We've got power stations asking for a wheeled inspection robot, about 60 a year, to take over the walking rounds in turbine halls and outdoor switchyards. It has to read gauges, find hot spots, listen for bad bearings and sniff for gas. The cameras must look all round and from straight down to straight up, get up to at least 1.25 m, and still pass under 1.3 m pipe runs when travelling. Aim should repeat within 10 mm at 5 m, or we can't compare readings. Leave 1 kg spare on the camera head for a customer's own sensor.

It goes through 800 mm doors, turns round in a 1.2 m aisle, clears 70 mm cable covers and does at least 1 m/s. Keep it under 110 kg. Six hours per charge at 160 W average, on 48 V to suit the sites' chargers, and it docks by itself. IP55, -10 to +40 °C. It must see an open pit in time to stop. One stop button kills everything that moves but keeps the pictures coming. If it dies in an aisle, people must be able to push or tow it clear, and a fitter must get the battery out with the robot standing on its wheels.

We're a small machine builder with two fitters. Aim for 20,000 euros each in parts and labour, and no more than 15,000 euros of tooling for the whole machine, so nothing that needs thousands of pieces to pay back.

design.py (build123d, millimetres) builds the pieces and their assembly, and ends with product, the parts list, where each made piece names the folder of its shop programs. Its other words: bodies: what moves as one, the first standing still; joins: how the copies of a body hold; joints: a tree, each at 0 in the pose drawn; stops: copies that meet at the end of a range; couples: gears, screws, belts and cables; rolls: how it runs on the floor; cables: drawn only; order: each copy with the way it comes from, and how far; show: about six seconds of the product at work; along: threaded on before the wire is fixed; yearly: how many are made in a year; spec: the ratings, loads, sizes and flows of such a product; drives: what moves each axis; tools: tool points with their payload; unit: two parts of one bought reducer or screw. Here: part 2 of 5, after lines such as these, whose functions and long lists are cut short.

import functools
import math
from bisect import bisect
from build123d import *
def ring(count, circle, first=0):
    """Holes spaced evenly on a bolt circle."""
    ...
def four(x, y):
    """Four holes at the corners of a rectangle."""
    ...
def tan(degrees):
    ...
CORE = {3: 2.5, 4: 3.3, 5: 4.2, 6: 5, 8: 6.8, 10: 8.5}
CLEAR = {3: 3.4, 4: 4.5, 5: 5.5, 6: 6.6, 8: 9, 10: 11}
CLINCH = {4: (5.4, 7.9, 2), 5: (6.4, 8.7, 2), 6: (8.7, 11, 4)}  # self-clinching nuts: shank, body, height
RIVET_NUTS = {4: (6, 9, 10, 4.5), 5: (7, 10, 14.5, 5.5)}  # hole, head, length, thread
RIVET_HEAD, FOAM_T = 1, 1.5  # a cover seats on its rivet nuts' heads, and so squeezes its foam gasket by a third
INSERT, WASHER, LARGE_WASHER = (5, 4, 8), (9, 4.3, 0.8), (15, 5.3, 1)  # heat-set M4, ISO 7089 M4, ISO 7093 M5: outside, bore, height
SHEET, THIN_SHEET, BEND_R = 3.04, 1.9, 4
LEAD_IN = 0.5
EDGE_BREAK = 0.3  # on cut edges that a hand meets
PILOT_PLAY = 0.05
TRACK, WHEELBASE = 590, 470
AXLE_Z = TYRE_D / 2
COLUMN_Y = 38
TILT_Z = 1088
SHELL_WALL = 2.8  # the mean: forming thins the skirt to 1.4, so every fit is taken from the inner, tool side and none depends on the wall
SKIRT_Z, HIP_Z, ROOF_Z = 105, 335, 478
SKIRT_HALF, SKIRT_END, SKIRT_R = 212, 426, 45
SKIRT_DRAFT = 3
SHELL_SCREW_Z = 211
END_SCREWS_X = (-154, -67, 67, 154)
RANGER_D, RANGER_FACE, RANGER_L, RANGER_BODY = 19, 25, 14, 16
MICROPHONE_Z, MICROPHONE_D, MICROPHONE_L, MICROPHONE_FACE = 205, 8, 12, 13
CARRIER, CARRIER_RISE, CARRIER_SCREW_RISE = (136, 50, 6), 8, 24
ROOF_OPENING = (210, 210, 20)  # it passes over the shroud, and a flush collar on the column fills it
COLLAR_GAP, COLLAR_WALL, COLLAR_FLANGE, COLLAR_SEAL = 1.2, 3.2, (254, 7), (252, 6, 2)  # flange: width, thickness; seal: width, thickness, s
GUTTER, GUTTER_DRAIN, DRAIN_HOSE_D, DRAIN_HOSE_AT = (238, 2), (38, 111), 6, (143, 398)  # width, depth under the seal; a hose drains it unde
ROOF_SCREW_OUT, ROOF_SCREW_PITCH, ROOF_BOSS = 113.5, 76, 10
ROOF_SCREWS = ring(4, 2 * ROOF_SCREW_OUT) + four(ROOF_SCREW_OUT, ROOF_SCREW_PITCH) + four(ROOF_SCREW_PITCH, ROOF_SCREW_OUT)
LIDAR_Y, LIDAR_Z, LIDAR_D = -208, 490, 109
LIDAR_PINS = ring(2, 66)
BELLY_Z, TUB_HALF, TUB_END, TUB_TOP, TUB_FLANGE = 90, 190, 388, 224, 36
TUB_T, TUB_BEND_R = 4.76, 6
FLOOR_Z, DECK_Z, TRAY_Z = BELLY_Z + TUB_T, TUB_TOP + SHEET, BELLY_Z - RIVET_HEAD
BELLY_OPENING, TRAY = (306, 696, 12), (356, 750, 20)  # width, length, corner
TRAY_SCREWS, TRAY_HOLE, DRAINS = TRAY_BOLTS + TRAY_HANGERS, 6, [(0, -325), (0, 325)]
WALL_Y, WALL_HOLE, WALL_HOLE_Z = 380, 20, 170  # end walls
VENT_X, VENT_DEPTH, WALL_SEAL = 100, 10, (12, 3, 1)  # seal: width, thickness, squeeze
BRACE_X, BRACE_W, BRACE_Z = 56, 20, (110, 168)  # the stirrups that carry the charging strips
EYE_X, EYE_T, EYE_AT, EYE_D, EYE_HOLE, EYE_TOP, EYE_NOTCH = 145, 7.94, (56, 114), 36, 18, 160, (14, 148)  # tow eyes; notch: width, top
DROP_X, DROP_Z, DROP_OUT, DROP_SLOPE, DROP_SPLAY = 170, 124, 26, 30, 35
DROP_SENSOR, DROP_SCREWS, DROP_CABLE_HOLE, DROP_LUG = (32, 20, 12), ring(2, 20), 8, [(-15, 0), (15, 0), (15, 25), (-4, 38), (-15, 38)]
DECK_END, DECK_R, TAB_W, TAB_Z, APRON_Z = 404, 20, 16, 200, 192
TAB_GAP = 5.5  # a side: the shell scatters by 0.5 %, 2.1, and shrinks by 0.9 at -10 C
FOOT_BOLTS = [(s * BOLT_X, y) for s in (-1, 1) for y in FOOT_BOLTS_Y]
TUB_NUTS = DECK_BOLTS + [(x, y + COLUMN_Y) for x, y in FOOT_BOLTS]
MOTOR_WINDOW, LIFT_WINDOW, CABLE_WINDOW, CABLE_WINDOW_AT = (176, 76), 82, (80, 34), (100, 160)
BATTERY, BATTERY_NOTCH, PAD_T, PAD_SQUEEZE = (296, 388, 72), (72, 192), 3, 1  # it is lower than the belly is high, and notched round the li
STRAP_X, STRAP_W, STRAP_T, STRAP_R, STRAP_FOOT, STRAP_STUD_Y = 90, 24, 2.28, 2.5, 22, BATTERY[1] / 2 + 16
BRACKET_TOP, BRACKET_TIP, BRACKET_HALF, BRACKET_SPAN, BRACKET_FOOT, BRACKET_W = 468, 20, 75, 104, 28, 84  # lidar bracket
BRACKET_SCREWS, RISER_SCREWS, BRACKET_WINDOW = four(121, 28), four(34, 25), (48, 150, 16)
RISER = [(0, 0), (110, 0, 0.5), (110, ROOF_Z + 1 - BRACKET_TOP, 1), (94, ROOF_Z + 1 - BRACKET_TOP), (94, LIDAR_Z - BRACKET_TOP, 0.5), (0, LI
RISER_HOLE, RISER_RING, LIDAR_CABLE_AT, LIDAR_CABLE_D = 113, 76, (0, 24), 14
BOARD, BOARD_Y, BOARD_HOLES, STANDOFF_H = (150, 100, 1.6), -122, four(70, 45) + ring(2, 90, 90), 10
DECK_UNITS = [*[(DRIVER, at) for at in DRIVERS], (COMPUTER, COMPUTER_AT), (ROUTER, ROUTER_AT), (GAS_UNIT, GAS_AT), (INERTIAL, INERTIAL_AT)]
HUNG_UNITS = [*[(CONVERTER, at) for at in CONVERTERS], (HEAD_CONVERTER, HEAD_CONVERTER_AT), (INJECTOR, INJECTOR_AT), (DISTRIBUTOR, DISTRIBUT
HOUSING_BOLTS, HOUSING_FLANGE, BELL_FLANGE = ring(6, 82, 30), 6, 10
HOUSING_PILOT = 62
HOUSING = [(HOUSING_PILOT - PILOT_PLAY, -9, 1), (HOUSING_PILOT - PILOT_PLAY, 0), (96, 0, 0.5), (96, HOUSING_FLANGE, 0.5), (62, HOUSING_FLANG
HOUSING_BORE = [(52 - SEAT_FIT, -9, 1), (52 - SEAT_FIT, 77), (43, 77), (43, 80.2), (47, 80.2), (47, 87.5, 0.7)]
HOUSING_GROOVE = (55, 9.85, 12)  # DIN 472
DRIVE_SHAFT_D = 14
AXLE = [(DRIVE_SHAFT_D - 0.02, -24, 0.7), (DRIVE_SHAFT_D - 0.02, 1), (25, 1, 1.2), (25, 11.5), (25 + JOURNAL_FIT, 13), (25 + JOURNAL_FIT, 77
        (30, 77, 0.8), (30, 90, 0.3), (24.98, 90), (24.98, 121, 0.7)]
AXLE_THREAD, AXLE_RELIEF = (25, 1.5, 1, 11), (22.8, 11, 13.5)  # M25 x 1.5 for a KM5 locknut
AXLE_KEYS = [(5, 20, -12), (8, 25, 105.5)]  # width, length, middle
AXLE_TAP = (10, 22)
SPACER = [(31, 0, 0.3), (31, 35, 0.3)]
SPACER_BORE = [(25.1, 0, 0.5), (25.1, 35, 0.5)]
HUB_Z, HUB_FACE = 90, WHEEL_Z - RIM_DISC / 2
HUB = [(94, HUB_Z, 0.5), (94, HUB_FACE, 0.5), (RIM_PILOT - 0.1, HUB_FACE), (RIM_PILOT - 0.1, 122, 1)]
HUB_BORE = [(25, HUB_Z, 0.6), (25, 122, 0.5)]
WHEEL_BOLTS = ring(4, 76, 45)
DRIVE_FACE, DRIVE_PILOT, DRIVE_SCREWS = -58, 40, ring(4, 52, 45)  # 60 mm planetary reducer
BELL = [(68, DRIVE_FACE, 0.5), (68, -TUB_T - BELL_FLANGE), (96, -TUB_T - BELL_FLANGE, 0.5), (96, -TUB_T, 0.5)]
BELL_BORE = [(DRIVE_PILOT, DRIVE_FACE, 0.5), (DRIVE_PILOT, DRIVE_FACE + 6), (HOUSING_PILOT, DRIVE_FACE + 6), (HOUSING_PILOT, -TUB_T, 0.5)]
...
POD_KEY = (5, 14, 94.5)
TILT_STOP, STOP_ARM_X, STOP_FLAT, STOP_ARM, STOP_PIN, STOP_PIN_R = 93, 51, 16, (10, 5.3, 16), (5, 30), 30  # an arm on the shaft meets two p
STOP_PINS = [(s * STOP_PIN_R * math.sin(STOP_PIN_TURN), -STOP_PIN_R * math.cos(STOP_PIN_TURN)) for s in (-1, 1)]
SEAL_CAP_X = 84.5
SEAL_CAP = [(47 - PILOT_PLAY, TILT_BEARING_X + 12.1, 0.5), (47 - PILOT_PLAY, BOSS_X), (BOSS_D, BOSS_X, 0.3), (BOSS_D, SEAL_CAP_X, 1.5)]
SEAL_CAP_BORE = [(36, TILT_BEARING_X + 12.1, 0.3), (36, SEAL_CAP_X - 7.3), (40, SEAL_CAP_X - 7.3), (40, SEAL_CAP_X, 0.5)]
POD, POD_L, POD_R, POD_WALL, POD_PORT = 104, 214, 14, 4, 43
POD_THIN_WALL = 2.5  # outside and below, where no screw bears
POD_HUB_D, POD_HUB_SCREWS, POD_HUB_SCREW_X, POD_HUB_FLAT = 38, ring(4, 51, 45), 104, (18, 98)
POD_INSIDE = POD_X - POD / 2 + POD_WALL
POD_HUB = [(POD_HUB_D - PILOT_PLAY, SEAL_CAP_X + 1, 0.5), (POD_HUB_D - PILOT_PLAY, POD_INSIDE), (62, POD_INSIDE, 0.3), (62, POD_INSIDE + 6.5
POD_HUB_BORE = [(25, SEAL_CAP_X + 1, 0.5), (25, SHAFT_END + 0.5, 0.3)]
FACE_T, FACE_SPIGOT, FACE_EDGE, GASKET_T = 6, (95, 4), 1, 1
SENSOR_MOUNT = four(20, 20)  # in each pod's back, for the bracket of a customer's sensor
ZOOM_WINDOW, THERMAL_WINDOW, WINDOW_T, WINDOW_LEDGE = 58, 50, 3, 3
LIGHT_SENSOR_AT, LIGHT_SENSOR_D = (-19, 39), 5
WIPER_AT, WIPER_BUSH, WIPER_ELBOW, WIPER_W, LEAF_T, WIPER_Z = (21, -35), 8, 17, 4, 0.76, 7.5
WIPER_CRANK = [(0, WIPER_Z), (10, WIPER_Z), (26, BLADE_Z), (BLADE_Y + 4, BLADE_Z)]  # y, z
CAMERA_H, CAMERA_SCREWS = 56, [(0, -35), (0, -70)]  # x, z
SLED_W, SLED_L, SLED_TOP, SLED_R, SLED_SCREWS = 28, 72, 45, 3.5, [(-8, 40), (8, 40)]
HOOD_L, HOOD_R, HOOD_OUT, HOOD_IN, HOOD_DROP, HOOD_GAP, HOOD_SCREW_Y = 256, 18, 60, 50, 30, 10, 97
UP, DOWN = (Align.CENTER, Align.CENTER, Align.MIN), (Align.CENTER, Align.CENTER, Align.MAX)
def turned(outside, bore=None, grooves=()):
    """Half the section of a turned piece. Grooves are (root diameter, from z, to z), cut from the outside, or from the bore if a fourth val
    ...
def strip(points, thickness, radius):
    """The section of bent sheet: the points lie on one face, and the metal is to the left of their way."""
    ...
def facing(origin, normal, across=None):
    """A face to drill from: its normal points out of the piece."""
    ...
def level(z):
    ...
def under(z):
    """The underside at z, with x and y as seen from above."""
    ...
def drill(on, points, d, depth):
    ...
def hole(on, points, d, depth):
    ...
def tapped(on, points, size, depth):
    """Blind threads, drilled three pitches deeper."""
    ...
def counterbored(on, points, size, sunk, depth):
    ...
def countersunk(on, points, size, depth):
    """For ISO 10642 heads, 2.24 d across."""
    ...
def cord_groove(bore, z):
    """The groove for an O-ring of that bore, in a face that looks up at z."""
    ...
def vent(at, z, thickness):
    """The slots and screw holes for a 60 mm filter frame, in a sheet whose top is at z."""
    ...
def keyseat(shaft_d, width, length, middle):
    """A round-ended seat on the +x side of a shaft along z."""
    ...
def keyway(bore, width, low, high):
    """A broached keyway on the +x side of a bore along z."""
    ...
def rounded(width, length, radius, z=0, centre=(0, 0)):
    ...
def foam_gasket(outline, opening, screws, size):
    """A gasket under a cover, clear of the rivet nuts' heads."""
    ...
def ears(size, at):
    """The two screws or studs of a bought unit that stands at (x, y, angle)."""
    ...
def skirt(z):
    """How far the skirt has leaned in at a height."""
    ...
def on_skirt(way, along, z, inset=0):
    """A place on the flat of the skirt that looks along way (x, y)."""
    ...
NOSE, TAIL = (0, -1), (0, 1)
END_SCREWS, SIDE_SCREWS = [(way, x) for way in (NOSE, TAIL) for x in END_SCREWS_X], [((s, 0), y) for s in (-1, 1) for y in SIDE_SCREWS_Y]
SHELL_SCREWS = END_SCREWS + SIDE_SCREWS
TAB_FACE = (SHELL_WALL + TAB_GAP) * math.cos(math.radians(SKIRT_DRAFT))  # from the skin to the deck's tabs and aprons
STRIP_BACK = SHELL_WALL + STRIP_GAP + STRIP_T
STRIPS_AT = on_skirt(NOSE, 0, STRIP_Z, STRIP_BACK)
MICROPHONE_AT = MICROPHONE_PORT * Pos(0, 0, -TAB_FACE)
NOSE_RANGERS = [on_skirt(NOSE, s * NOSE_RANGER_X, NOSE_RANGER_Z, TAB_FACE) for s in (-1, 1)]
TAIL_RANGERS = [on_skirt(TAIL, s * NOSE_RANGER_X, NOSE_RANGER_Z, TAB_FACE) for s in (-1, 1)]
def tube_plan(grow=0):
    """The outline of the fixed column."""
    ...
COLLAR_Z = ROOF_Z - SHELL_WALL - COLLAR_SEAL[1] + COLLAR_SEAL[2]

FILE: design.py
def collar_plan(width, z=0):
    """A square that runs evenly round the roof's opening."""
    return rounded(width, width, ROOF_OPENING[2] + (width - ROOF_OPENING[0]) / 2, z)


def make_column_collar():
    """It stays on the column. The roof is screwed down on its bosses, which squeezes the seal by a third; what runs in at the seam or the screws is drained from a gutter below the seal."""
    (flange, thick), plug, top = COLLAR_FLANGE, ROOF_OPENING[0] - 2 * COLLAR_GAP, ROOF_Z - COLLAR_Z
    with BuildPart() as collar:
        extrude(collar_plan(flange, -thick), amount=thick)
        extrude(collar_plan(GUTTER[0], -GUTTER[1]), amount=GUTTER[1], mode=Mode.SUBTRACT)
        extrude(collar_plan(plug, -GUTTER[1]), amount=top + GUTTER[1])
        chamfer(collar.faces().sort_by(Axis.Z)[-1].edges(), LEAD_IN)
        drill(level(top - SHELL_WALL), ROOF_SCREWS, ROOF_BOSS, top - SHELL_WALL + GUTTER[1])
        hole(level(top - SHELL_WALL), ROOF_SCREWS, INSERT[0], INSERT[2] + 1)
        hole(level(0), [GUTTER_DRAIN], DRAIN_HOSE_D, thick)
        extrude(tube_plan(0.2), amount=top + thick, both=True, mode=Mode.SUBTRACT)
        with BuildSketch(level(-thick)):
            add(collar_plan(plug - 2 * COLLAR_WALL))
            add(tube_plan(0.2 + COLLAR_WALL), mode=Mode.SUBTRACT)
        extrude(amount=thick + top - COLLAR_WALL, mode=Mode.SUBTRACT)
    return collar.part


def make_column_seal():
    outside, thick, _ = COLLAR_SEAL
    with BuildPart() as seal:
        extrude(collar_plan(outside), amount=thick)
        extrude(collar_plan(GUTTER[0]), amount=thick, mode=Mode.SUBTRACT)
    return seal.part


def make_riser_seal():
    with BuildPart() as seal:
        with BuildSketch():
            Circle(RISER_HOLE / 2 + 6)
            Circle(RISER[1][0] / 2 - SEAL_SQUEEZE, mode=Mode.SUBTRACT)
        extrude(amount=WIPER_T)
    return seal.part


def make_skirt_seal():
    inset = skirt(DECK_Z + SKIRT_SEAL_T) + SHELL_WALL - SKIRT_SEAL_REACH
    with BuildPart() as seal:
        with BuildSketch():
            RectangleRounded(2 * (SKIRT_HALF - inset), 2 * (SKIRT_END - inset), SKIRT_R - SHELL_WALL + SKIRT_SEAL_REACH)
            RectangleRounded(2 * (TUB_HALF - 6), 2 * (DECK_END - 14), 28, mode=Mode.SUBTRACT)
        extrude(amount=SKIRT_SEAL_T)
        hole(level(SKIRT_SEAL_T), [DRAIN_HOSE_AT], DRAIN_HOSE_D, SKIRT_SEAL_T)
    return seal.part


# ======== Chassis
STRAP_STUDS = four(STRAP_X, STRAP_STUD_Y)
UNIT_STUDS = [p for unit in HUNG_UNITS for p in ears(*unit)]
DECK_UNIT_SCREWS = [p for unit in DECK_UNITS for p in ears(*unit)]
BOARD_SCREWS = [(x, y + BOARD_Y) for x, y in BOARD_HOLES]
BRACKET_FEET = [(x, y + LIDAR_Y) for x, y in BRACKET_SCREWS]
WHEELS = {"front left": (1, -1), "front right": (-1, -1), "rear left": (1, 1), "rear right": (-1, 1)}
AXLES = [Location(Plane((side * TUB_HALF, end * WHEELBASE / 2, AXLE_Z), (0, 0, 1), (side, 0, 0))) for side, end in WHEELS.values()]
TUB_AXLE_HOLE = HOUSING_PILOT + 0.4
WALL_Z, TUB_MOUTH = (TUB_TOP + BELLY_Z) / 2, 2 * (TUB_HALF - TUB_FLANGE)
VENT_AT = (VENT_X, WALL_HOLE_Z - WALL_Z)
DROP_SEAT = Pos(0, DROP_OUT) * Rot(0, 0, -DROP_SPLAY)


def tub_section():
    lip = TUB_HALF - TUB_FLANGE
    return Plane.XZ * strip([(-lip, TUB_TOP), (-TUB_HALF, TUB_TOP), (-TUB_HALF, BELLY_Z), (TUB_HALF, BELLY_Z), (TUB_HALF, TUB_TOP), (lip, TUB_TOP)], TUB_T, TUB_BEND_R)


def make_tub():
    with BuildPart() as tub:
        extrude(tub_section(), amount=TUB_END, both=True)
        for at in AXLES:
            hole(at, [(0, 0)], TUB_AXLE_HOLE, TUB_T)
            hole(at, HOUSING_BOLTS, CLEAR[6], TUB_T)
        hole(level(TUB_TOP), TUB_NUTS, CLINCH[6][0], TUB_T)
        extrude(rounded(*BELLY_OPENING, BELLY_Z), amount=TUB_T, mode=Mode.SUBTRACT)
        hole(level(FLOOR_Z), TRAY_SCREWS, RIVET_NUTS[5][0], TUB_T)
    return tub.part


def make_power_tray():
    """It closes the belly and carries the battery alone. No lead is tied to it."""
    with BuildPart() as tray:
        extrude(rounded(*TRAY), amount=SHEET)
        hole(level(SHEET), TRAY_SCREWS, TRAY_HOLE, SHEET)
        hole(level(SHEET), STRAP_STUDS, 4, SHEET)
        hole(level(SHEET), DRAINS, WALL_HOLE, SHEET)
    return tray.part


def make_tray_gasket():
    return foam_gasket(TRAY, BELLY_OPENING, TRAY_SCREWS, 5)


def make_wall_seal():
    with BuildPart() as seal:
        Box(TUB_MOUTH, *WALL_SEAL[:2], align=UP)
    return seal.part


def make_end_wall():
    with BuildPart() as wall:
        with BuildSketch():
            RectangleRounded(2 * (TUB_HALF - TUB_T) - 0.2, TUB_TOP - BELLY_Z - 2 * TUB_T - 0.2, TUB_BEND_R + 1)
            Rectangle(TUB_MOUTH - 0.4, TUB_TOP - WALL_Z - WALL_SEAL[1] + WALL_SEAL[2], align=(Align.CENTER, Align.MIN))  # it rises between the flanges to the deck's seal
        extrude(amount=SHEET)
        hole(level(SHEET), [(0, VENT_AT[1])], WALL_HOLE, SHEET)
        vent(VENT_AT, SHEET, SHEET)
    return wall.part


def make_sensor_lug():
    """A sloping shelf on an end wall, which roofs its drop sensor. It is turned over for the other hand."""
    with BuildPart() as lug:
        with BuildSketch() as outline:
            Polygon(*DROP_LUG, align=None)
            fillet(outline.vertices().sort_by(Axis.Y)[2:], 4)
        extrude(amount=SHEET / 2, both=True)
        hole(DROP_SEAT * Pos(0, 0, SHEET / 2), DROP_SCREWS, CLEAR[3], SHEET)
        hole(DROP_SEAT * Pos(0, 0, SHEET / 2), [(0, 0)], DROP_CABLE_HOLE, SHEET)
    return lug.part


BRACE_HOLE = STRIPS_AT * Pos(0, CARRIER_SCREW_RISE, -CARRIER[2])


def make_strip_brace():
    """A stirrup on the front wall. Two carry the charging strips, and take the dock's push."""
    (low, high), wall = BRACE_Z, -WALL_Y - SHEET
    front = (STRIP_BACK + CARRIER[2]) / math.cos(math.radians(SKIRT_DRAFT)) - SKIRT_END
    with BuildPart() as brace:
        extrude(Plane.YZ * strip([(wall, high), (front + skirt(high), high), (front + skirt(low), low), (wall, low)], SHEET, BEND_R), amount=BRACE_W / 2, both=True)
        hole(BRACE_HOLE, [(0, 0)], CLINCH[4][0], SHEET)
    return brace.part


def make_tow_eye():
    """A lug on the rear wall, for a tow rope or sling; its sole is a jacking pad. x runs out from the wall, y is the height."""
    tip, top = EYE_AT[0] + EYE_D / 2, EYE_AT[1] + EYE_D / 2
    with BuildPart() as eye:
        with BuildSketch() as outline:
            Polygon((0, FLOOR_Z), (tip, FLOOR_Z), (tip, top - 6), (0, EYE_TOP), align=None)
            fillet(outline.vertices().group_by(Axis.X)[-1], 14)
        extrude(amount=EYE_T / 2, both=True)
        hole(level(EYE_T / 2), [EYE_AT], EYE_HOLE, EYE_T)
    return eye.part


def make_deck():
    """Its tabs and aprons are bent down behind the skirt. The aprons carry the low rangers and the microphone."""
    aprons = [(way, 0, 2 * END_SCREWS_X[-1] + TAB_W, APRON_Z) for way in (NOSE, TAIL)]
    with BuildPart() as deck:
        with BuildSketch(level(TUB_TOP)):
            RectangleRounded(2 * TUB_HALF, 2 * DECK_END, DECK_R)
            with GridLocations(0, WHEELBASE, 1, 2):
                RectangleRounded(*MOTOR_WINDOW, 8, mode=Mode.SUBTRACT)
            with Locations((0, CABLE_WINDOW_AT[1])), GridLocations(2 * CABLE_WINDOW_AT[0], 0, 2, 1):
                SlotOverall(*CABLE_WINDOW, mode=Mode.SUBTRACT)
        extrude(amount=SHEET)
        for way, along, width, low in [*aprons, *[(*at, TAB_W, TAB_Z) for at in SIDE_SCREWS]]:
            reach = (SKIRT_HALF if way[0] else SKIRT_END) - SHELL_WALL - TAB_GAP
            tab = strip([(reach - skirt(low), low), (reach - skirt(DECK_Z), DECK_Z), (reach - 45, DECK_Z)], SHEET, BEND_R)
            extrude(Plane((0, along, 0), (*way, 0), (way[1], -way[0], 0)) * tab, amount=width / 2, both=True)
        for at, d in (*[(on_skirt(*at, SHELL_SCREW_Z, TAB_FACE), CLINCH[5][0]) for at in SHELL_SCREWS], *[(at, RANGER_D) for at in NOSE_RANGERS + TAIL_RANGERS], (MICROPHONE_AT, MICROPHONE_D)):
            hole(at * Pos(0, 0, 1), [(0, 0)], d, 2 * SHEET)
        for points, d in (([(0, COLUMN_Y)], LIFT_WINDOW), ([(PIPE_AT[0], PIPE_AT[1] + COLUMN_Y)], PIPE_DECK_HOLE), (TUB_NUTS, CLEAR[6] + 0.4), (BRACKET_FEET, CLINCH[5][0]), (DECK_UNIT_SCREWS, CLINCH[4][0]),
                          (UNIT_STUDS, 4), (BOARD_SCREWS, 3), ([DRAIN_HOSE_AT], DRAIN_HOSE_D + 2)):
            hole(level(DECK_Z), points, d, SHEET)
    return deck.part


def make_battery_strap():
    half, top = BATTERY[1] / 2 + 0.5, BATTERY[2] + 2 * (PAD_T - PAD_SQUEEZE)
    end = half + STRAP_T + STRAP_FOOT
    with BuildPart() as strap:
        extrude(Plane.YZ * strip([(-end, 0), (-half, 0), (-half, top), (half, top), (half, 0), (end, 0)], STRAP_T, STRAP_R), amount=STRAP_W / 2, both=True)
        hole(level(STRAP_T), ring(2, 2 * STRAP_STUD_Y, 90), CLEAR[4] + 1, STRAP_T)
    return strap.part


def make_battery_pad():
    with BuildPart() as pad:
        extrude(rounded(STRAP_W, BATTERY[1] - 10, 3), amount=PAD_T)
    return pad.part


def make_lidar_bracket():
    """One of the two legs under the lidar's riser."""
    top = BRACKET_TOP - DECK_Z - SHEET
    with BuildPart() as bracket:
        extrude(Plane.XZ * strip([(BRACKET_TIP, top), (BRACKET_HALF, top), (BRACKET_SPAN, 0), (BRACKET_SPAN + BRACKET_FOOT, 0)], SHEET, BEND_R), amount=BRACKET_W / 2, both=True)
        leg = facing(((BRACKET_HALF + BRACKET_SPAN) / 2, 0, top / 2), (top, 0, BRACKET_SPAN - BRACKET_HALF))
        extrude(leg * rounded(*BRACKET_WINDOW), amount=2 * SHEET, both=True, mode=Mode.SUBTRACT)
        hole(level(SHEET), [p for p in BRACKET_SCREWS if p[0] > 0], CLEAR[5], SHEET)
        hole(level(top + SHEET), [p for p in RISER_SCREWS if p[0] > 0], CLEAR[4], SHEET)
    return bracket.part


def make_lidar_riser():
    top = RISER[-1][1]
    with BuildPart() as riser:
        revolve(turned(RISER[1:-1]), Axis.Z)
        counterbored(under(0), [(0, 0)], 6, 12, top)
        hole(level(top), [LIDAR_CABLE_AT], LIDAR_CABLE_D, top)
        hole(level(top), LIDAR_PINS, 4, 7)
        tapped(under(0), RISER_SCREWS, 4, 9)
        cord_groove(RISER_RING, top)
    return riser.part


def make_controller_board():
    with BuildPart() as board:
        Box(*BOARD, align=UP)
        hole(level(BOARD[2]), BOARD_HOLES, 3.2, BOARD[2])
    return board.part


# ======== Wheel unit
def make_axle_housing():
    with BuildPart() as housing:
        revolve(turned(HOUSING, HOUSING_BORE, [(*HOUSING_GROOVE, "inside")]), Axis.Z)
        hole(under(0), HOUSING_BOLTS, CLEAR[6], HOUSING_FLANGE)
    return housing.part


def make_axle():
    with BuildPart() as axle:
        revolve(turned(AXLE, grooves=[AXLE_RELIEF]), Axis.Z)
        for d, key in zip((DRIVE_SHAFT_D, 25), AXLE_KEYS):
            keyseat(d, *key)
        tapped(level(AXLE[-1][1]), [(0, 0)], *AXLE_TAP)
    return axle.part


def make_bearing_spacer():
    with BuildPart() as spacer:
        revolve(turned(SPACER, SPACER_BORE), Axis.Z)
    return spacer.part


def make_wheel_hub():
    with BuildPart() as hub:
        revolve(turned(HUB, HUB_BORE), Axis.Z)
        keyway(25, 8, HUB_Z, HUB[-1][1])
        hole(level(HUB_FACE), WHEEL_BOLTS, 8, HUB_FACE - HUB_Z)
    return hub.part


CLAMP_SCREWS = [Location(facing((CLAMP_X, CLAMP_SEAT, z), (0, 1, 0))) for z in CLAMP_SCREWS_Z]


def bell_window():
    low, high = CLAMP_SCREWS_Z
    with BuildSketch() as window:
        with Locations((CLAMP_X, (low + high) / 2)):
            SlotCenterToCenter(high - low, CLAMP_WINDOW, rotation=90)
    return Plane.XZ * window.sketch


def make_reducer_bell():
    with BuildPart() as bell:
        revolve(turned(BELL, BELL_BORE), Axis.Z)
        hole(level(-TUB_T), HOUSING_BOLTS, 6, BELL_FLANGE)
        hole(under(DRIVE_FACE), DRIVE_SCREWS, CLEAR[5], 6)
        extrude(bell_window(), amount=BELL[-1][0], dir=(0, 1, 0), mode=Mode.SUBTRACT)
    return bell.part


def make_coupling():
    """A slit sleeve, clamped on each shaft by a screw of its own: its grip carries the torque, and the keys back it up."""
    d, low, _ = COUPLING[0]
    with BuildPart() as coupling:
        revolve(turned(COUPLING, COUPLING_BORE), Axis.Z)
        keyway(DRIVE_SHAFT_D, 5, low, 0)
        Box(d, CLAMP_SLIT, -low, align=(Align.MAX, Align.CENTER, Align.MAX), mode=Mode.SUBTRACT)
        for seat in CLAMP_SCREWS:
            counterbored(seat * Pos(0, 0, d), [(0, 0)], 6, d, d + CLAMP_SEAT)
            hole(seat, [(0, 0)], 6, d)
    return coupling.part


# ======== Column: about its own axis, at true heights
SIDES = [Rot(0, 0, 90 * k) for k in range(4)]


def on_side(turn, half, z):
    """A place on one of a square tube's four sides; the first side looks to the rear."""
    return turn * Location(Plane((0, half, z), (-1, 0, 0), (0, 1, 0)))


def hollow(outline, inside, port, size, root=0):
    """An extruded section with a screw port in each corner."""
    with BuildSketch() as room:
        add(inside)
        with Locations(*four(port, port)):
            Circle(CORE[size] / 2 + PORT_WALL, mode=Mode.SUBTRACT)
        with Locations(*[Location((x, y), math.degrees(math.atan2(y, x))) for x, y in four(port, port)]):
            Rectangle(20, CORE[size] + 2 * PORT_WALL, align=(Align.MIN, Align.CENTER), mode=Mode.SUBTRACT)
    bore = room.faces().sort_by(SortBy.AREA)[-1]
    with BuildSketch() as section:
        add(outline)
        add(Face(bore.outer_wire().offset_2d(-root).offset_2d(root)) if root else bore, mode=Mode.SUBTRACT)
        with Locations(*four(port, port)):
            Circle(CORE[size] / 2, mode=Mode.SUBTRACT)
    return section.sketch


def tube_section():
    return hollow(tube_plan(), tube_plan(-TUBE_WALL), TUBE_PORT, 6)


def mast_section():
    return hollow(rounded(MAST, MAST, MAST_R), rounded(MAST - 2 * MAST_WALL, MAST - 2 * MAST_WALL, MAST_R - MAST_WALL), MAST_PORT, 5)


def sleeve_section():
    return hollow(rounded(SLEEVE, SLEEVE, SLEEVE_R), rounded(SLEEVE - 2 * SLEEVE_WALL, SLEEVE - 2 * SLEEVE_WALL, SLEEVE_R - SLEEVE_WALL), SLEEVE_PORT, 4)


def pod_section():
    room, shift = POD - POD_WALL - POD_THIN_WALL, (POD_THIN_WALL - POD_WALL) / 2
    return hollow(rounded(POD, POD, POD_R), rounded(room, room, POD_R - POD_WALL, centre=(shift, shift)), POD_PORT, 4, root=0.6)


PAD_SCREWS = ring(2, 2 * PAD_SCREW_X)
SWITCH_SCREWS = [(SWITCH_X, s * SWITCH_SCREW_Z) for s in (-1, 1)]
SWITCH_GROMMET = on_side(SIDES[0], TUBE / 2, SWITCH_GROMMET_Z) * Pos(SWITCH_X, 0)


def make_column_foot():
    length, width, thick = FOOT
    with BuildPart() as foot:
        with BuildSketch(level(DECK_Z)):
            RectangleRounded(length, width, 10)
            with GridLocations(length, 0, 2, 1):
                RectangleRounded(2 * FOOT_NOTCH[0], FOOT_NOTCH[1], 12, mode=Mode.SUBTRACT)
            with GridLocations(0, 2 * FOOT_WINDOW[2], 1, 2):
                RectangleRounded(*FOOT_WINDOW[:2], 10, mode=Mode.SUBTRACT)
        extrude(amount=thick)
        for points, d in (([(0, 0)], LIFT_PILOT), ([PIPE_AT], PIPE_SEAT), (FOOT_BOLTS, CLEAR[6]), (STAND_SCREWS, 5)):
            hole(level(FOOT_TOP), points, d, thick)
        counterbored(level(FOOT_TOP), LIFT_SCREWS, 4, 4.5, thick)
        counterbored(under(DECK_Z), four(TUBE_PORT, TUBE_PORT), 6, 6.5, thick)
    return foot.part


def make_column_tube():
    with BuildPart() as tube:
        extrude(level(FOOT_TOP) * tube_section(), amount=TUBE_TOP - FOOT_TOP, dir=(0, 0, 1))
        hole(under(FOOT_TOP), four(TUBE_PORT, TUBE_PORT), 6, 18)
        for turn in SIDES:
            countersunk(on_side(turn, TUBE / 2, PADS_Z[1]), PAD_SCREWS, 4, TUBE_WALL)
        for z in SWITCHES_Z:
            countersunk(on_side(SIDES[0], TUBE / 2, z), SWITCH_SCREWS, 3, TUBE_WALL)
        hole(SWITCH_GROMMET, [(0, 0)], WALL_HOLE, TUBE_WALL)
    return tube.part


def make_mast():
    with BuildPart() as mast:
        extrude(level(MAST_Z) * mast_section(), amount=MAST_TOP - MAST_Z, dir=(0, 0, 1))
        for end in (under(MAST_Z), level(MAST_TOP)):
            hole(end, four(MAST_PORT, MAST_PORT), 5, 16)
        for turn in SIDES:
            hole(on_side(turn, MAST / 2, PADS_Z[0]), PAD_SCREWS, CLEAR[4], MAST_WALL)
        hole(on_side(SIDES[0], MAST / 2, SWITCHES_Z[0]), [(SWITCH_X, 0)], MAGNET[0] + 0.1, MAST_WALL)
    return mast.part


def make_sleeve():
    with BuildPart() as sleeve:
        extrude(level(SLEEVE_Z) * sleeve_section(), amount=MAST_TOP - SLEEVE_Z, dir=(0, 0, 1))
        hole(level(MAST_TOP), four(SLEEVE_PORT, SLEEVE_PORT), 4, 12)
    return sleeve.part


def make_sleeve_wiper():
    with BuildPart() as wiper:
        with BuildSketch():
            RectangleRounded(SLEEVE - 1, SLEEVE - 1, SLEEVE_R)
            add(tube_plan(0.1), mode=Mode.SUBTRACT)
        extrude(amount=WIPER_T)
    return wiper.part


def make_guide_pad():
    with BuildPart() as pad:
        extrude(rounded(*PAD[:2], 4), amount=PAD[2])
        chamfer(pad.faces().sort_by(Axis.Z)[-1].edges(), 1)
        hole(level(PAD[2]), PAD_SCREWS, 4, PAD[2])
    return pad.part


def make_sprung_pad():
    barrel, length, head, _ = PAD_POST
    with BuildPart() as pad:
        extrude(rounded(*PAD[:2], 4), amount=SPRUNG_PAD_T)
        chamfer(pad.faces().sort_by(Axis.Z)[-1].edges(), SPRUNG_LEAD_IN)
        hole(level(SPRUNG_PAD_T), PAD_SCREWS, barrel + 0.2, SPRUNG_PAD_T)
        hole(level(SPRUNG_PAD_T), PAD_SCREWS, head + 1, SPRUNG_PAD_T + SPRUNG_GAP + SPRUNG_TRAVEL - length)
        hole(under(0), PAD_SPRINGS, PAD_SPRING[0] + 0.5, PAD_SPRING[-1] - SPRUNG_GAP)
    return pad.part


def make_pad_spring():
    outside, wire, *_, fitted = PAD_SPRING
    return make_ring(outside, outside - 2 * wire, fitted)


def make_standpipe():
    return make_ring(PIPE[0], PIPE[0] - 2 * PIPE[1], PIPE_TOP - DECK_Z)


def make_pad_shim():
    with BuildPart() as shim:
        extrude(rounded(*PAD[:2], 4), amount=SHIM_T)
        hole(level(SHIM_T), PAD_SCREWS, CLEAR[4], SHIM_T)
    return shim.part

def make_screw_stand():
    with BuildPart() as stand:
        revolve(turned(STAND, STAND_BORE), Axis.Z)
        hole(level(FOOT_TOP + 8), STAND_SCREWS, CLEAR[5], 8)
        tapped(level(STAND[-1][1]), COVER_SCREWS, 4, 9)
        hole(facing((0, -STAND[-1][0] / 2, STAND_WINDOW[1]), (0, -1, 0)), [(0, 0)], STAND_WINDOW[0], STAND[-1][0] / 2)
    return stand.part


def make_bearing_cover():
    with BuildPart() as cover:
        revolve(turned(COVER, COVER_BORE), Axis.Z)
        hole(level(COVER[1][1]), COVER_SCREWS, CLEAR[4], 5)
    return cover.part


def make_nut_plate():
    with BuildPart() as plate:
        extrude(rounded(MAST, MAST, MAST_R, MAST_Z - NUT_PLATE_T), amount=NUT_PLATE_T)
        for points, d in (([(0, 0)], NUT_BODY), ([PIPE_AT], PIPE_HOLE), (NUT_SCREWS, 4), (four(MAST_PORT, MAST_PORT), CLEAR[5])):
            hole(level(MAST_Z), points, d, NUT_PLATE_T)
    return plate.part


def make_screw_guard():
    with BuildPart() as guard:
        with BuildSketch():
            Circle(GUARD[0] / 2)
            Circle(GUARD[0] / 2 - GUARD[1], mode=Mode.SUBTRACT)
        extrude(amount=GUARD[2])
    return guard.part


def make_screw_steady():
    with BuildPart() as steady:
        revolve(turned(STEADY, STEADY_BORE), Axis.Z)
    return steady.part


def cap_pockets():
    length, width, _, middle = CAP_POCKET
    with BuildSketch(level(MAST_TOP)) as pockets:
        with PolarLocations(middle, 4):
            SlotOverall(length, width, rotation=90)
    return pockets.sketch


def make_mast_cap():
    with BuildPart() as cap:
        extrude(rounded(CAP, CAP, CAP_R, MAST_TOP), amount=CAP_T)
        for points, d in (([(0, 0)], CAP_HOLE), (PLATE_BOLTS, 6), (SHROUD_SCREWS, 4)):
            hole(level(CAP_TOP), points, d, CAP_T)
        counterbored(level(CAP_TOP), four(MAST_PORT, MAST_PORT), 5, 5.5, CAP_T)
        counterbored(level(CAP_TOP), four(SLEEVE_PORT, SLEEVE_PORT), 4, 4.5, CAP_T)
        cord_groove(FLANGE_RING, CAP_TOP)
        extrude(cap_pockets(), amount=CAP_POCKET[2], mode=Mode.SUBTRACT)
    return cap.part


def make_shroud():
    x, low, high = SHROUD_NOTCH
    with BuildPart() as shroud:
        loft([rounded(2 * half, 2 * half, corner, z) for z, half, corner in SHROUD], ruled=True)
        chamfer(shroud.faces().sort_by(Axis.Z)[-1].edges(), SHROUD_EDGE / 2)
        room = [*SHROUD[:2], (CAP_TOP, *SHROUD[2][1:])]
        loft([rounded(2 * (half - SHROUD_WALL), 2 * (half - SHROUD_WALL), corner - SHROUD_WALL - 1, z) for z, half, corner in room], ruled=True, mode=Mode.SUBTRACT)
        extrude(rounded(SHROUD_OPENING, SHROUD_OPENING, 11, CAP_TOP), amount=10, mode=Mode.SUBTRACT)
        with BuildSketch(Plane.XZ):
            Polygon((x, low), (x + 20, low - 3), (x + 20, high + 3), (x, high), align=None)
            mirror(about=Plane.YZ)
        extrude(amount=110, both=True, mode=Mode.SUBTRACT)
        hole(level(SHROUD[2][0]), SHROUD_SCREWS, CLEAR[4], 6)
    return shroud.part


# ======== Pan base and head
def make_head_plate():
    with BuildPart() as plate:
        extrude(rounded(PLATE, PLATE, PLATE_R, CAP_TOP), amount=PLATE_TOP - CAP_TOP)
        chamfer(plate.edges().filter_by(Plane.XY), EDGE_BREAK)
        drill(level(SPINDLE_Z), [(0, 0)], CONE_PILOT - PILOT_PLAY, PILOT_H)
        hole(level(SPINDLE_Z), [(0, 0)], SPINDLE_PILOT, SPINDLE_Z - CAP_TOP)
        hole(level(PLATE_TOP), PLATE_BOLTS, CLEAR[6], PLATE_TOP - CAP_TOP)
        countersunk(under(CAP_TOP), CONE_SCREWS, 4, PLATE_TOP - CAP_TOP)
        countersunk(under(CAP_TOP), SPINDLE_SCREWS, 5, SPINDLE_Z - CAP_TOP)
        cord_groove(CONE_RING, PLATE_TOP)
    return plate.part


CONE_LEAN = (CONE[1][0] - CONE[2][0]) / 2 / (CONE[2][1] - CONE[1][1])
CONE_PLUG = Rot(0, 0, CONE_PLUG_TURN) * facing((0, (CONE_PLUG_Z - CONE[1][1]) * CONE_LEAN - CONE[1][0] / 2, CONE_PLUG_Z), (0, -1, CONE_LEAN)).location


def make_pan_cone():
    with BuildPart() as cone:
        revolve(turned(CONE, CONE_BORE), Axis.Z)
        tapped(under(PLATE_TOP), CONE_SCREWS, 4, 9)
        hole(CONE_PLUG, [(0, 0)], 4, 13)
        for d, outside, bore, z in CONE_DRAINS:
            hole(facing((0, outside / 2, z), (0, 1, 0)), [(0, 0)], d, (outside - bore) / 2 + 1)
    return cone.part


def make_pan_spindle():
    with BuildPart() as spindle:
        revolve(turned(SPINDLE, SPINDLE_BORE, [SPINDLE_GROOVE]), Axis.Z)
        keyseat(WHEEL_BORE, *WHEEL_KEY[:2], PAN_WORM_Z + WHEEL_KEY[2])
        hole(under(SPINDLE_Z), SPINDLE_SCREWS, 5, 9)
        tapped(under(SPINDLE[0][1]), SLIP_RING_SCREWS, 3, 7)
    return spindle.part


def make_neck():
    """The pan seal runs on its hard anodised barrel."""
    width, depth = TONGUE_GROOVE
    with BuildPart() as neck:
        revolve(turned(NECK, NECK_BORE), Axis.Z)
        with BuildSketch(level(NECK_Z)):
            Circle(sum(TONGUE[:2]) / 4 + width / 2)
            Circle(sum(TONGUE[:2]) / 4 - width / 2, mode=Mode.SUBTRACT)
        extrude(amount=depth, mode=Mode.SUBTRACT)
        counterbored(under(NECK_Z), NECK_SCREWS, 4, NECK_COUNTERBORE, NECK_TOP - NECK_Z)
        cord_groove(FLANGE_RING, NECK_TOP)
    return neck.part


def make_pan_inner_spacer():
    """It passes the press's force from one inner ring to the other."""
    with BuildPart() as spacer:
        revolve(turned(INNER_SPACER, INNER_SPACER_BORE), Axis.Z)
    return spacer.part


def make_pan_spacer():
    with BuildPart() as spacer:
        revolve(turned(PAN_SPACER, PAN_SPACER_BORE), Axis.Z)
    return spacer.part


TILT_AXIS = Location(Plane((0, 0, TILT_Z), (0, -1, 0), (1, 0, 0)))
TILT_ENDS = [TILT_AXIS, TILT_AXIS * Rot(180, 0, 0)]
DRUM = [(2 * DRUM_FOOT_R, NECK_TOP), (2 * DRUM_R, DRUM_Z), (2 * DRUM_R, DRUM_TOP)]
SPIGOT_Z = PAN_BEARINGS_Z[1] + PAN_BEARING[2]


def head_room(floor, top):
    """The room in the head housing, which the sand core leaves."""
    with BuildPart() as room:
        revolve(turned([(SEAT_D + 2, floor), (2 * ROOM_R, DRUM_Z + 3), (2 * ROOM_R, top)]), Axis.Z)
        Box(2 * ROOM_HALF, 2 * DRUM_R, 2 * top, mode=Mode.INTERSECT)
    return room.part


def seat_plan():
    """The milled floor that the worm brackets stand on."""
    with BuildSketch() as plan:
        Circle(SEAT_D / 2)
        Rectangle(2 * ROOM_HALF - 3, 2 * SEAT_D, mode=Mode.INTERSECT)
        fillet(plan.vertices(), 21)
    return plan.sketch


def make_head_housing():
    with BuildPart() as housing:
        revolve(turned(DRUM), Axis.Z)
        drill(TILT_AXIS * Pos(0, 0, BOSS_X), [(0, 0)], BOSS_D, 2 * BOSS_X)
        split(bisect_by=level(DRUM_TOP), keep=Keep.BOTTOM)
        drill(level(DRUM_TOP + RIM_H), [(0, 0)], RIM_D - 2 * PILOT_PLAY, RIM_H)
        drill(under(SPIGOT_Z), [(0, 0)], SPIGOT_D, NECK_TOP - SPIGOT_Z)
        add(head_room(ROOM_Z, DRUM_TOP + 10), mode=Mode.SUBTRACT)
        extrude(level(SEAT_Z) * seat_plan(), amount=ROOM_Z - SEAT_Z, mode=Mode.SUBTRACT)
        hole(level(SEAT_Z), [(0, 0)], FLOOR_HOLE, SEAT_Z - SPIGOT_Z)
        hole(under(NECK_TOP), NECK_SCREWS + PAN_CLAMPS, 4, SEAT_Z - NECK_TOP)
        tapped(level(SEAT_Z), TILT_CLAMPS, 4, 8.4)  # blind, over the neck's O-ring
        hole(under(NECK_TOP), FLOOR_PINS, PIVOT_PIN[0], SEAT_Z - NECK_TOP)
        hole(TILT_AXIS * Pos(0, 0, BOSS_X), STOP_PINS, STOP_PIN[0], BOSS_X)
        tapped(level(DRUM_TOP + RIM_H), LID_SCREWS, 4, 9)
        for end in TILT_ENDS:
            hole(end * Pos(0, 0, BOSS_X), [(0, 0)], TILT_BEARING[1], BOSS_X)
            hole(end * Pos(0, 0, BOSS_X), [(0, 0)], *BOSS_RECESS)
            tapped(end * Pos(0, 0, BOSS_X), BOSS_SCREWS, 4, 8)
    return housing.part


def make_head_lid():
    with BuildPart() as lid:
        revolve(turned(LID, LID_BORE), Axis.Z)
        counterbored(level(LID[-1][1]), LID_SCREWS, 4, LID[-1][1] - LID_SCREW_Z, LID[-1][1] - DRUM_TOP)
    return lid.part


def make_lid_gasket():
    with BuildPart() as gasket:
        with BuildSketch():
            Circle(RIM_D / 2 - 0.2)
            Circle(ROOM_HALF, mode=Mode.SUBTRACT)
        extrude(amount=GASKET_T)
        hole(level(GASKET_T), LID_SCREWS, CLEAR[4], GASKET_T)
    return gasket.part


def worm_groove():
    """The groove's section through the axis: 20 degree flanks, 2.25 modules deep."""
    half = WORM_LEAD / 4
    root, top = (WORM_D / 2 - 1.25 * MODULE, half - 1.25 * MODULE * tan(20)), (WORM_D / 2 + 1.2 * MODULE, half + 1.2 * MODULE * tan(20))
    with BuildSketch() as groove:
        Polygon((root[0], -root[1]), (top[0], -top[1]), top, root, align=None)
    return Plane.XZ * groove.sketch


def make_worm():
    turns = math.ceil(WORM_L / 2 / WORM_LEAD + 0.5)
    with BuildPart() as one_turn:
        with BuildLine() as path:
            Helix(WORM_LEAD, WORM_LEAD, WORM_D / 2)
        sweep(worm_groove(), path.line, is_frenet=True)
    with BuildPart() as worm:
        revolve(turned(WORM, grooves=[WORM_GROOVE]), Axis.Z)
        for k in range(-turns, turns):
            add(Pos(0, 0, k * WORM_LEAD) * one_turn.part, mode=Mode.SUBTRACT)
        with Locations((WORM_FLAT[0], 0, WORM_FLAT[1])):
            Box(2, 8, WORM_FLAT[2] - WORM_FLAT[1], align=(Align.MIN, Align.CENTER, Align.MIN), mode=Mode.SUBTRACT)
    return worm.part


def wheel_flank(z, side, reach):
    """Radius and angle of the point of a tooth's flank that the worm touches at z, reach from its own axis."""
    r, screw = math.hypot(reach, z), WORM_LEAD / (2 * math.pi)
    along = side * (WORM_LEAD / 4 - BACKLASH / 2 + (r - WORM_D / 2) * tan(20)) + screw * math.atan2(z, reach)
    touch = (WORM_D / 2 - reach) / (side * tan(20) * reach / r - screw * z / r**2)
    return math.hypot(WORM_CENTRES - reach, touch), math.atan2(touch, WORM_CENTRES - reach) + 2 * (along - touch) / WHEEL_D


def wheel_teeth(z):
    """The outline of the worm wheel at z: its teeth wrap round the worm. A tooth lies on x at z = 0."""
    root = WORM_CENTRES - math.sqrt((WORM_D / 2 + 1.25 * MODULE) ** 2 - z**2)
    curves = {side: [wheel_flank(z, side, WORM_D / 2 + MODULE * (1.8 - k / 500)) for k in range(2000)] for side in (-1, 1)}

    def flank(tooth, side):
        turn = 2 * math.pi * tooth / WHEEL_TEETH
        points = [curves[side][bisect(curves[side], (root + rise * MODULE, 0))] for rise in (0, 1.1, 2.25)]
        return [(r * math.cos(a + turn), r * math.sin(a + turn), z) for r, a in points]

    edges = []
    for tooth in range(WHEEL_TEETH):
        rise, fall = flank(tooth, -1), flank(tooth, 1)[::-1]
        edges += [Edge.make_three_point_arc(*rise), Edge.make_line(rise[2], fall[0]), Edge.make_three_point_arc(*fall), Edge.make_line(fall[2], flank(tooth + 1, -1)[0])]
    return Face(Wire(edges))


WHEEL_SCREW_Z = -WHEEL_W / 2 - WHEEL_HUB[1] / 2


def make_worm_wheel():
    """Throated, so that it bears along lines: 280 MPa at 5 N m. A spigot centres the encoder's ring."""
    top = WHEEL_W / 2 + ENCODER_RING[2]
    with BuildPart() as wheel:
        loft([wheel_teeth(WHEEL_W * k / 4) for k in range(-2, 3)])
        Cylinder(WHEEL_OUTSIDE / 2, 2 * WHEEL_W, rotation=(0, 0, 180 / WHEEL_TEETH), mode=Mode.INTERSECT)
        drill(level(-WHEEL_W / 2), [(0, 0)], *WHEEL_HUB)
        revolve(turned([(ENCODER_RING[1] - 0.03, WHEEL_W / 2), (ENCODER_RING[1] - 0.03, top, 0.3)]), Axis.Z)
        revolve(turned([(WHEEL_BORE + 1, -WHEEL_BACK), (WHEEL_BORE, LEAD_IN - WHEEL_BACK), (WHEEL_BORE, top)]), Axis.Z, mode=Mode.SUBTRACT)
        keyway(WHEEL_BORE, WHEEL_KEY[0], -WHEEL_BACK, top)
        hole(facing((0, WHEEL_HUB[0] / 2, WHEEL_SCREW_Z), (0, 1, 0)), [(0, 0)], 4, WHEEL_HUB[0] / 2)
    return wheel.part


MOTOR_SCREWS = [(STEPPER_X + x, STEPPER_Y + y) for x, y in STEPPER_SCREWS]


def bracket_plan(foot, nose, knee, cove):
    """A worm bracket seen along its worm: bearing cheek, web and the stepper's plate."""
    with BuildSketch() as plan:
        Polygon((CHEEK_R, foot), (knee[0][0], foot), *knee, (PLATE_SIDE, PLATE_END), (CHEEK_R, PLATE_END), align=None)
        fillet(plan.vertices().group_by(Axis.Y)[0], 4)
        fillet(plan.vertices().group_by(Axis.Y)[-1], nose)
        fillet(plan.vertices().sort_by_distance((*knee[0], 0))[0], cove)
    return plan.sketch


def sole_plan(corners):
    with BuildSketch() as plan:
        Polygon(*corners, align=None)
        fillet(plan.vertices(), 4)
    return plan.sketch


PAN_PLAN = (PAN_FOOT, 1, [(PAN_HEEL, -4), (PLATE_SIDE, WEB[0] - 1)], 10)
TILT_PLAN = (CHEEK_R, CHEEK_R - 1, [(-CHEEK_R, WEB[1]), (-21, WEB[1]), TILT_SOLE[-2]], 8.5)  # the key passes down its cove


def bracket_gap(low, high, floor):
    """A slot right across a bracket."""
    with Locations((0, floor, low)):
        Box(80, 45, high - low, align=(Align.CENTER, Align.MIN, Align.MIN), mode=Mode.SUBTRACT)


FOOT_GAP = (TILT_SOLE_T - TILT_FOOT, -CHEEK_OUT, WEB[1] - 0.5)  # the lower bearing goes in through it


def worm_bracket(plan, low):
    """The cheeks of both brackets, from low up to the stepper's plate."""
    with BuildPart() as bracket:
        extrude(level(low) * bracket_plan(*plan), amount=CHEEK_OUT - low, dir=(0, 0, 1))
        bracket_gap(-CHEEK_IN, CHEEK_IN, WEB[1])
        with Locations((0, WEB[0], CHEEK_IN)):
            Box(80, 60, CHEEK_IN - low, align=(Align.CENTER, Align.MAX, Align.MAX), mode=Mode.SUBTRACT)
        hole(level(CHEEK_OUT), [(0, 0)], WORM_SEAT, 2 * CHEEK_OUT)
        revolve(turned([(WORM_SEAT, CHEEK_OUT - LEAD_IN), (WORM_SEAT + 2 * LEAD_IN, CHEEK_OUT)]), Axis.Z, mode=Mode.SUBTRACT)
        hole(level(CHEEK_OUT), [(STEPPER_X, STEPPER_Y)], STEPPER_HOLE, CHEEK_OUT - CHEEK_IN)
        with BuildSketch(level(CHEEK_IN)):
            with Locations(*MOTOR_SCREWS):
                SlotOverall(*STEPPER_SLOT, rotation=90)
        extrude(amount=CHEEK_OUT - CHEEK_IN, mode=Mode.SUBTRACT)
        tapped(Plane.YZ.offset(CHEEK_R), READER_SCREWS, 3, 7)
    return bracket.part


PAN_FEET = Location(Plane((0, PAN_FOOT, 0), (1, 0, 0), (0, 1, 0)))
PAN_TOP = Location(Plane((STEPPER_X, PLATE_END, (CHEEK_IN + CHEEK_OUT) / 2), (0, 0, -1), (0, -1, 0)))  # the head driver stands here


def make_pan_bracket():
    with BuildPart() as bracket:
        add(worm_bracket(PAN_PLAN, -CHEEK_OUT))
        tapped(PAN_FEET, PAN_FOOT_SCREWS, 4, 8)
        tapped(PAN_TOP, HEAD_DRIVER[2], 3, 7)
    return bracket.part


def make_pan_sole():
    """It is screwed under the pan bracket, and brings the clamping screws out beside stepper and driver."""
    with BuildPart() as sole:
        extrude(sole_plan(PAN_SOLE), amount=PAN_SOLE_T)
        for points, d in (([(0, 0)], PAN_SOLE_RELIEF), (PAN_CLAMPS, CLAMP_HOLE), (FLOOR_PINS[:1], PIVOT_PIN[0] + 0.02)):
            hole(level(PAN_SOLE_T), points, d, PAN_SOLE_T)
        countersunk(under(0), SOLE_SCREWS, 4, PAN_SOLE_T)
    return sole.part


def wheel_room():
    """What the tilt bracket leaves free for the pan's wheel."""
    x, y, z = TILT_RELIEF
    return rounded(22, 34, 8.5, z, (x + 11, y - 17))


def make_tilt_bracket():
    with BuildPart() as bracket:
        extrude(level(-TILT_FOOT) * sole_plan(TILT_SOLE), amount=TILT_SOLE_T)
        split(bisect_by=Plane.XZ.offset(-WEB[0]), keep=Keep.BOTTOM)
        add(worm_bracket(TILT_PLAN, FOOT_GAP[0]))
        bracket_gap(*FOOT_GAP)
        extrude(wheel_room(), amount=-TILT_FOOT, mode=Mode.SUBTRACT)
        hole(under(-TILT_FOOT), TILT_FOOT_SCREWS, CLAMP_HOLE, TILT_SOLE_T)
        hole(under(-TILT_FOOT), [TILT_PIVOT], PIVOT_PIN[0] + 0.02, PIVOT_PIN[2] + 0.8)
    return bracket.part


STOP_SEAT = Location(facing((0, -STOP_FLAT, STOP_ARM_X), (0, -1, 0)))
SHAFT_CABLE_HOLE = Location(facing((0, -WHEEL_BORE / 2, SHAFT_CABLE_Z), (0, -1, 0)))
CROSS_HOLES = [Location(facing((-SHAFT_TIP / 2, 0, side * POD_HUB_SCREW_X), (-1, 0, 0))) for side in (-1, 1)]


def make_tilt_shaft():
    with BuildPart() as shaft:
        revolve(turned(SHAFT, [(SHAFT_BORE, -SHAFT_END, 1), (SHAFT_BORE, SHAFT_END, 1)]), Axis.Z)
        keyseat(WHEEL_BORE, *WHEEL_KEY[:2], TILT_WORM_X - WHEEL_KEY[2])
        for side in (-1, 1):
            keyseat(25, *POD_KEY[:2], side * POD_KEY[2])
        hole(SHAFT_CABLE_HOLE, [(0, 0)], SHAFT_BUSH[0], WHEEL_BORE / 2)
        with Locations(STOP_SEAT):
            Box(20, 20, 2, align=UP, mode=Mode.SUBTRACT)
        for at in (STOP_SEAT, *CROSS_HOLES):
            hole(at, [(0, 0)], 5, SHAFT_TIP / 2)
    return shaft.part


def make_seal_cap():
    with BuildPart() as cap:
        revolve(turned(SEAL_CAP, SEAL_CAP_BORE), Axis.Z)
        countersunk(level(SEAL_CAP_X), BOSS_SCREWS, 4, SEAL_CAP_X - BOSS_X)
    return cap.part


# ======== Pods: z looks forward, y up
CROSS_SEAT = Location(facing((-POD_HUB_FLAT[0], 0, POD_HUB_SCREW_X), (-1, 0, 0)))


def make_pod_hub():
    """A key turns it; a cross screw into the shaft draws it tight and keeps it on."""
    with BuildPart() as hub:
        revolve(turned(POD_HUB, POD_HUB_BORE), Axis.Z)
        keyway(25, POD_KEY[0], POD_HUB[0][1], POD_HUB[-1][1])
        hole(under(POD_INSIDE), POD_HUB_SCREWS, 4, 6.5)
        with Locations((-POD_HUB_FLAT[0], 0, POD_HUB_FLAT[1])):
            Box(2, 20, 20, align=(Align.MAX, Align.CENTER, Align.MIN), mode=Mode.SUBTRACT)
        hole(CROSS_SEAT, [(0, 0)], CLEAR[5], POD_HUB_FLAT[0])
    return hub.part


POD_SCREWS = four(POD_PORT, POD_PORT)
POD_SIDE = Location(facing((POD / 2, 0, 0), (1, 0, 0)))
POD_TOP = Location(facing((0, POD / 2, 0), (0, 1, 0)))
HOOD_SCREWS = ring(2, 2 * HOOD_SCREW_Y, 90)


def make_pod_body():
    with BuildPart() as body:
        extrude(pod_section(), amount=POD_L / 2, both=True)
        for end in (under(-POD_L / 2), level(POD_L / 2)):
            hole(end, POD_SCREWS, 4, 12)
        hole(POD_SIDE, [(0, 0)], POD_HUB_D, POD_WALL)
        countersunk(POD_SIDE, POD_HUB_SCREWS, 4, POD_WALL)
        hole(POD_TOP, HOOD_SCREWS, 4, POD_WALL)
    return body.part


def pod_end(window=0):
    """An end plate, its outer face on z = 0; with a window it carries a camera, without one the pod's controller."""
    back = -FACE_T - FACE_SPIGOT[1]
    with BuildPart() as plate:
        extrude(rounded(POD, POD, POD_R), amount=FACE_T, dir=(0, 0, -1))
        chamfer(plate.faces().sort_by(Axis.Z)[-1].edges(), FACE_EDGE)
        drill(under(back), [(0, 0)], *FACE_SPIGOT)
        countersunk(level(0), POD_SCREWS, 4, FACE_T)
        if window:
            hole(level(0), [(0, 0)], window, WINDOW_T)
            hole(level(0), [(0, 0)], window - 2 * WINDOW_LEDGE, -back)
        tapped(under(back), SLED_SCREWS if window else POD_CONTROLLER[2], 3, 6)
    return plate.part


def make_pod_back():
    """Its blind threads take the bracket of a customer's sensor, which hangs under the pod."""
    with BuildPart() as plate:
        add(pod_end())
        tapped(level(0), SENSOR_MOUNT, 4, 6)
    return plate.part


def make_zoom_face():
    with BuildPart() as plate:
        add(pod_end(ZOOM_WINDOW))
        hole(level(0), [WIPER_AT], WIPER_BUSH, FACE_T + FACE_SPIGOT[1])
    return plate.part


def make_thermal_face():
    with BuildPart() as plate:
        add(pod_end(THERMAL_WINDOW))
        hole(level(0), [LIGHT_SENSOR_AT], LIGHT_SENSOR_D, FACE_T + FACE_SPIGOT[1])
    return plate.part


def make_pod_gasket():
    with BuildPart() as gasket:
        with BuildSketch():
            RectangleRounded(POD - 0.4, POD - 0.4, POD_R)
            Circle(FACE_SPIGOT[0] / 2 + 0.2, mode=Mode.SUBTRACT)
        extrude(amount=GASKET_T)
        hole(level(GASKET_T), POD_SCREWS, CLEAR[4], GASKET_T)
    return gasket.part


FACE_BACK = -FACE_T - FACE_SPIGOT[1]
SLED_FLOOR = Location(facing((0, CAMERA_H / 2 + SHEET, 0), (0, 1, 0)))
SLED_CAMERA_SCREWS = [(x, -z) for x, z in CAMERA_SCREWS]


def make_camera_sled():
    with BuildPart() as sled:
        extrude(Plane.YZ * strip([(CAMERA_H / 2, FACE_BACK - SLED_L), (CAMERA_H / 2, FACE_BACK), (SLED_TOP, FACE_BACK)][::-1], SHEET, SLED_R), amount=SLED_W / 2, both=True)
        hole(level(FACE_BACK), SLED_SCREWS, CLEAR[3], SHEET)
        hole(SLED_FLOOR, SLED_CAMERA_SCREWS, CLEAR[3], SHEET)
    return sled.part


def make_sun_hood():
    top = POD / 2 + HOOD_GAP
    with BuildPart() as hood:
        extrude(strip([(-HOOD_OUT, -HOOD_DROP), (-HOOD_OUT, top + THIN_SHEET), (HOOD_IN, top + THIN_SHEET)][::-1], THIN_SHEET, HOOD_R), amount=HOOD_L / 2, both=True)
        tips = hood.edges().filter_by(lambda e: abs(e.length - THIN_SHEET) < 0.01)
        fillet(tips, 8)
        hole(POD_TOP * Pos(0, 0, HOOD_GAP + THIN_SHEET), HOOD_SCREWS, CLEAR[4], THIN_SHEET)
    return hood.part


def make_wiper_arm():
    """A cranked leaf spring, which bears on the middle of the blade."""
    with BuildPart() as arm:
        with BuildSketch(level(WIPER_Z)):
            Circle(WIPER_W + 1)
            SlotCenterPoint((WIPER_ELBOW / 2, 0), (WIPER_ELBOW, 0), WIPER_W)
            with BuildSketch(mode=Mode.SUBTRACT):  # D hole for the motor's shaft
                Circle(2.6)
                with Locations((2.1, 0)):
                    Rectangle(2, 5, align=(Align.MIN, Align.CENTER), mode=Mode.SUBTRACT)
        extrude(amount=LEAF_T)
        extrude(Plane.YZ.offset(WIPER_ELBOW) * strip(WIPER_CRANK, LEAF_T, BEND_R), amount=WIPER_W / 2, both=True)
    return arm.part


# ======== Bought parts: screws, nuts and keys
CAP_HEADS = {3: (5.5, 2.5), 4: (7, 3), 5: (8.5, 4), 6: (10, 5), 10: (16, 8)}  # ISO 4762: head, key
BUTTON_HEADS = {3: (5.7, 2), 4: (7.6, 2.5), 5: (9.5, 3), 6: (10.5, 4), 8: (14, 5)}  # ISO 7380: head, key
HEX_HEADS = {"ISO4017": (8, 3.5), "DIN6921": (8, 5.4)}  # M5: across flats, height
HEAD_FLANGE = (11.8, 1)  # M5 to DIN 6921 and ISO 7380-2: diameter, thickness


def hexagon(across_flats, z):
    with BuildSketch() as flats:
        RegularPolygon(across_flats / 2, 6, major_radius=False)
    return level(z) * flats.sketch


@functools.cache
def make_screw(name):
    """A screw by its name, such as ISO4762 M4x12."""
    standard, size = name.split(" M")
    d, length = map(int, size.split("x"))
    head, key = (CAP_HEADS if standard == "ISO4762" else BUTTON_HEADS)[d]
    flange, rim = HEAD_FLANGE
    shapes = {
        "ISO4762": [(d, 0), (head, 0), (head, d, 0.08 * d)],
        "ISO7380": [(d, 0), (head, 0), (head, 0.08 * d), (0.9 * head, 0.22 * d), (0.68 * head, 0.42 * d), (0.45 * head, 0.55 * d)],
        "ISO10642": [(d, -0.62 * d), (2.24 * d, 0)],
        "ISO4026": [(d, 0)],
        "ISO4017": [(d, 0)],
        "ISO7380-2": [(d, 0), (flange, 0), (flange, rim), (0.9 * head, rim), (0.68 * head, 0.42 * d), (0.45 * head, 0.55 * d)],
        "DIN6921": [(d, 0), (flange, 0), (flange, rim), (7.5, rim + 0.8)],
    }
    top = shapes[standard][-1][1]
    with BuildPart() as screw:
        revolve(turned([(d, -length, 0.1 * d), *shapes[standard]]), Axis.Z)
        if standard in HEX_HEADS:
            extrude(hexagon(HEX_HEADS[standard][0], 0), amount=HEX_HEADS[standard][1])
        else:
            extrude(hexagon(d / 2 if standard == "ISO4026" else key, top), amount=-0.45 * d, mode=Mode.SUBTRACT)
    return screw.part


def make_nut(d, across_flats, height):
    with BuildPart() as nut:
        extrude(hexagon(across_flats, 0), amount=height)
        hole(level(height), [(0, 0)], d, height)
    return nut.part


def make_ring(outside, bore, height):
    """A washer, spacer, buffer or other plain ring."""
    with BuildPart() as plain:
        Cylinder(outside / 2, height, align=UP)
        Cylinder(bore / 2, height, align=UP, mode=Mode.SUBTRACT)
    return plain.part


def make_pin(d, length):
    """A dowel, magnet, window or other plain round."""
    with BuildPart() as pin:
        revolve(turned([(d, 0, 0.2), (d, length, 0.2)]), Axis.Z)
    return pin.part


def make_clinch_nut(d):
    shank, body, height = CLINCH[d]
    with BuildPart() as nut:
        revolve(turned([(shank, -0.9), (shank, 0), (body, 0), (body, height)], [(d, -0.9), (d, height)]), Axis.Z)
    return nut.part


def make_rivet_nut(d):
    """Drawn as sold, before its neck folds"""
    body, head, length, thread = RIVET_NUTS[d]
    with BuildPart() as nut:
        revolve(turned([(body, -length, 0.4), (body, 0), (head, 0), (head, RIVET_HEAD)], [(d, -length), (d, thread - length), (d + 0.6, thread - length), (d + 0.6, RIVET_HEAD)]), Axis.Z)
    return nut.part


def make_insert():
    outside, bore, length = INSERT
    with BuildPart() as insert:
        revolve(turned([(outside, -length), (outside, 0)], [(bore, -length), (bore, 0)]), Axis.Z)
    return insert.part


def make_stud(length):
    """A self-clinching M4 stud; its head lies flush at z = 0."""
    with BuildPart() as stud:
        revolve(turned([(4, 0), (4, length, 0.45)]), Axis.Z)
    return stud.part


def make_stop_nut():
    """ISO 10511 M4, with a nylon insert."""
    with BuildPart() as nut:
        extrude(hexagon(7, 0), amount=3.2)
        revolve(turned([(6.6, 3.2), (6.6, 5, 0.5)]), Axis.Z)
        hole(level(5), [(0, 0)], 4, 5)
    return nut.part


def make_standoff():
    with BuildPart() as standoff:
        extrude(hexagon(5.5, 0), amount=STANDOFF_H)
        drill(level(0), [(0, 0)], 3, 6)
        hole(level(STANDOFF_H), [(0, 0)], 3, 7)
    return standoff.part
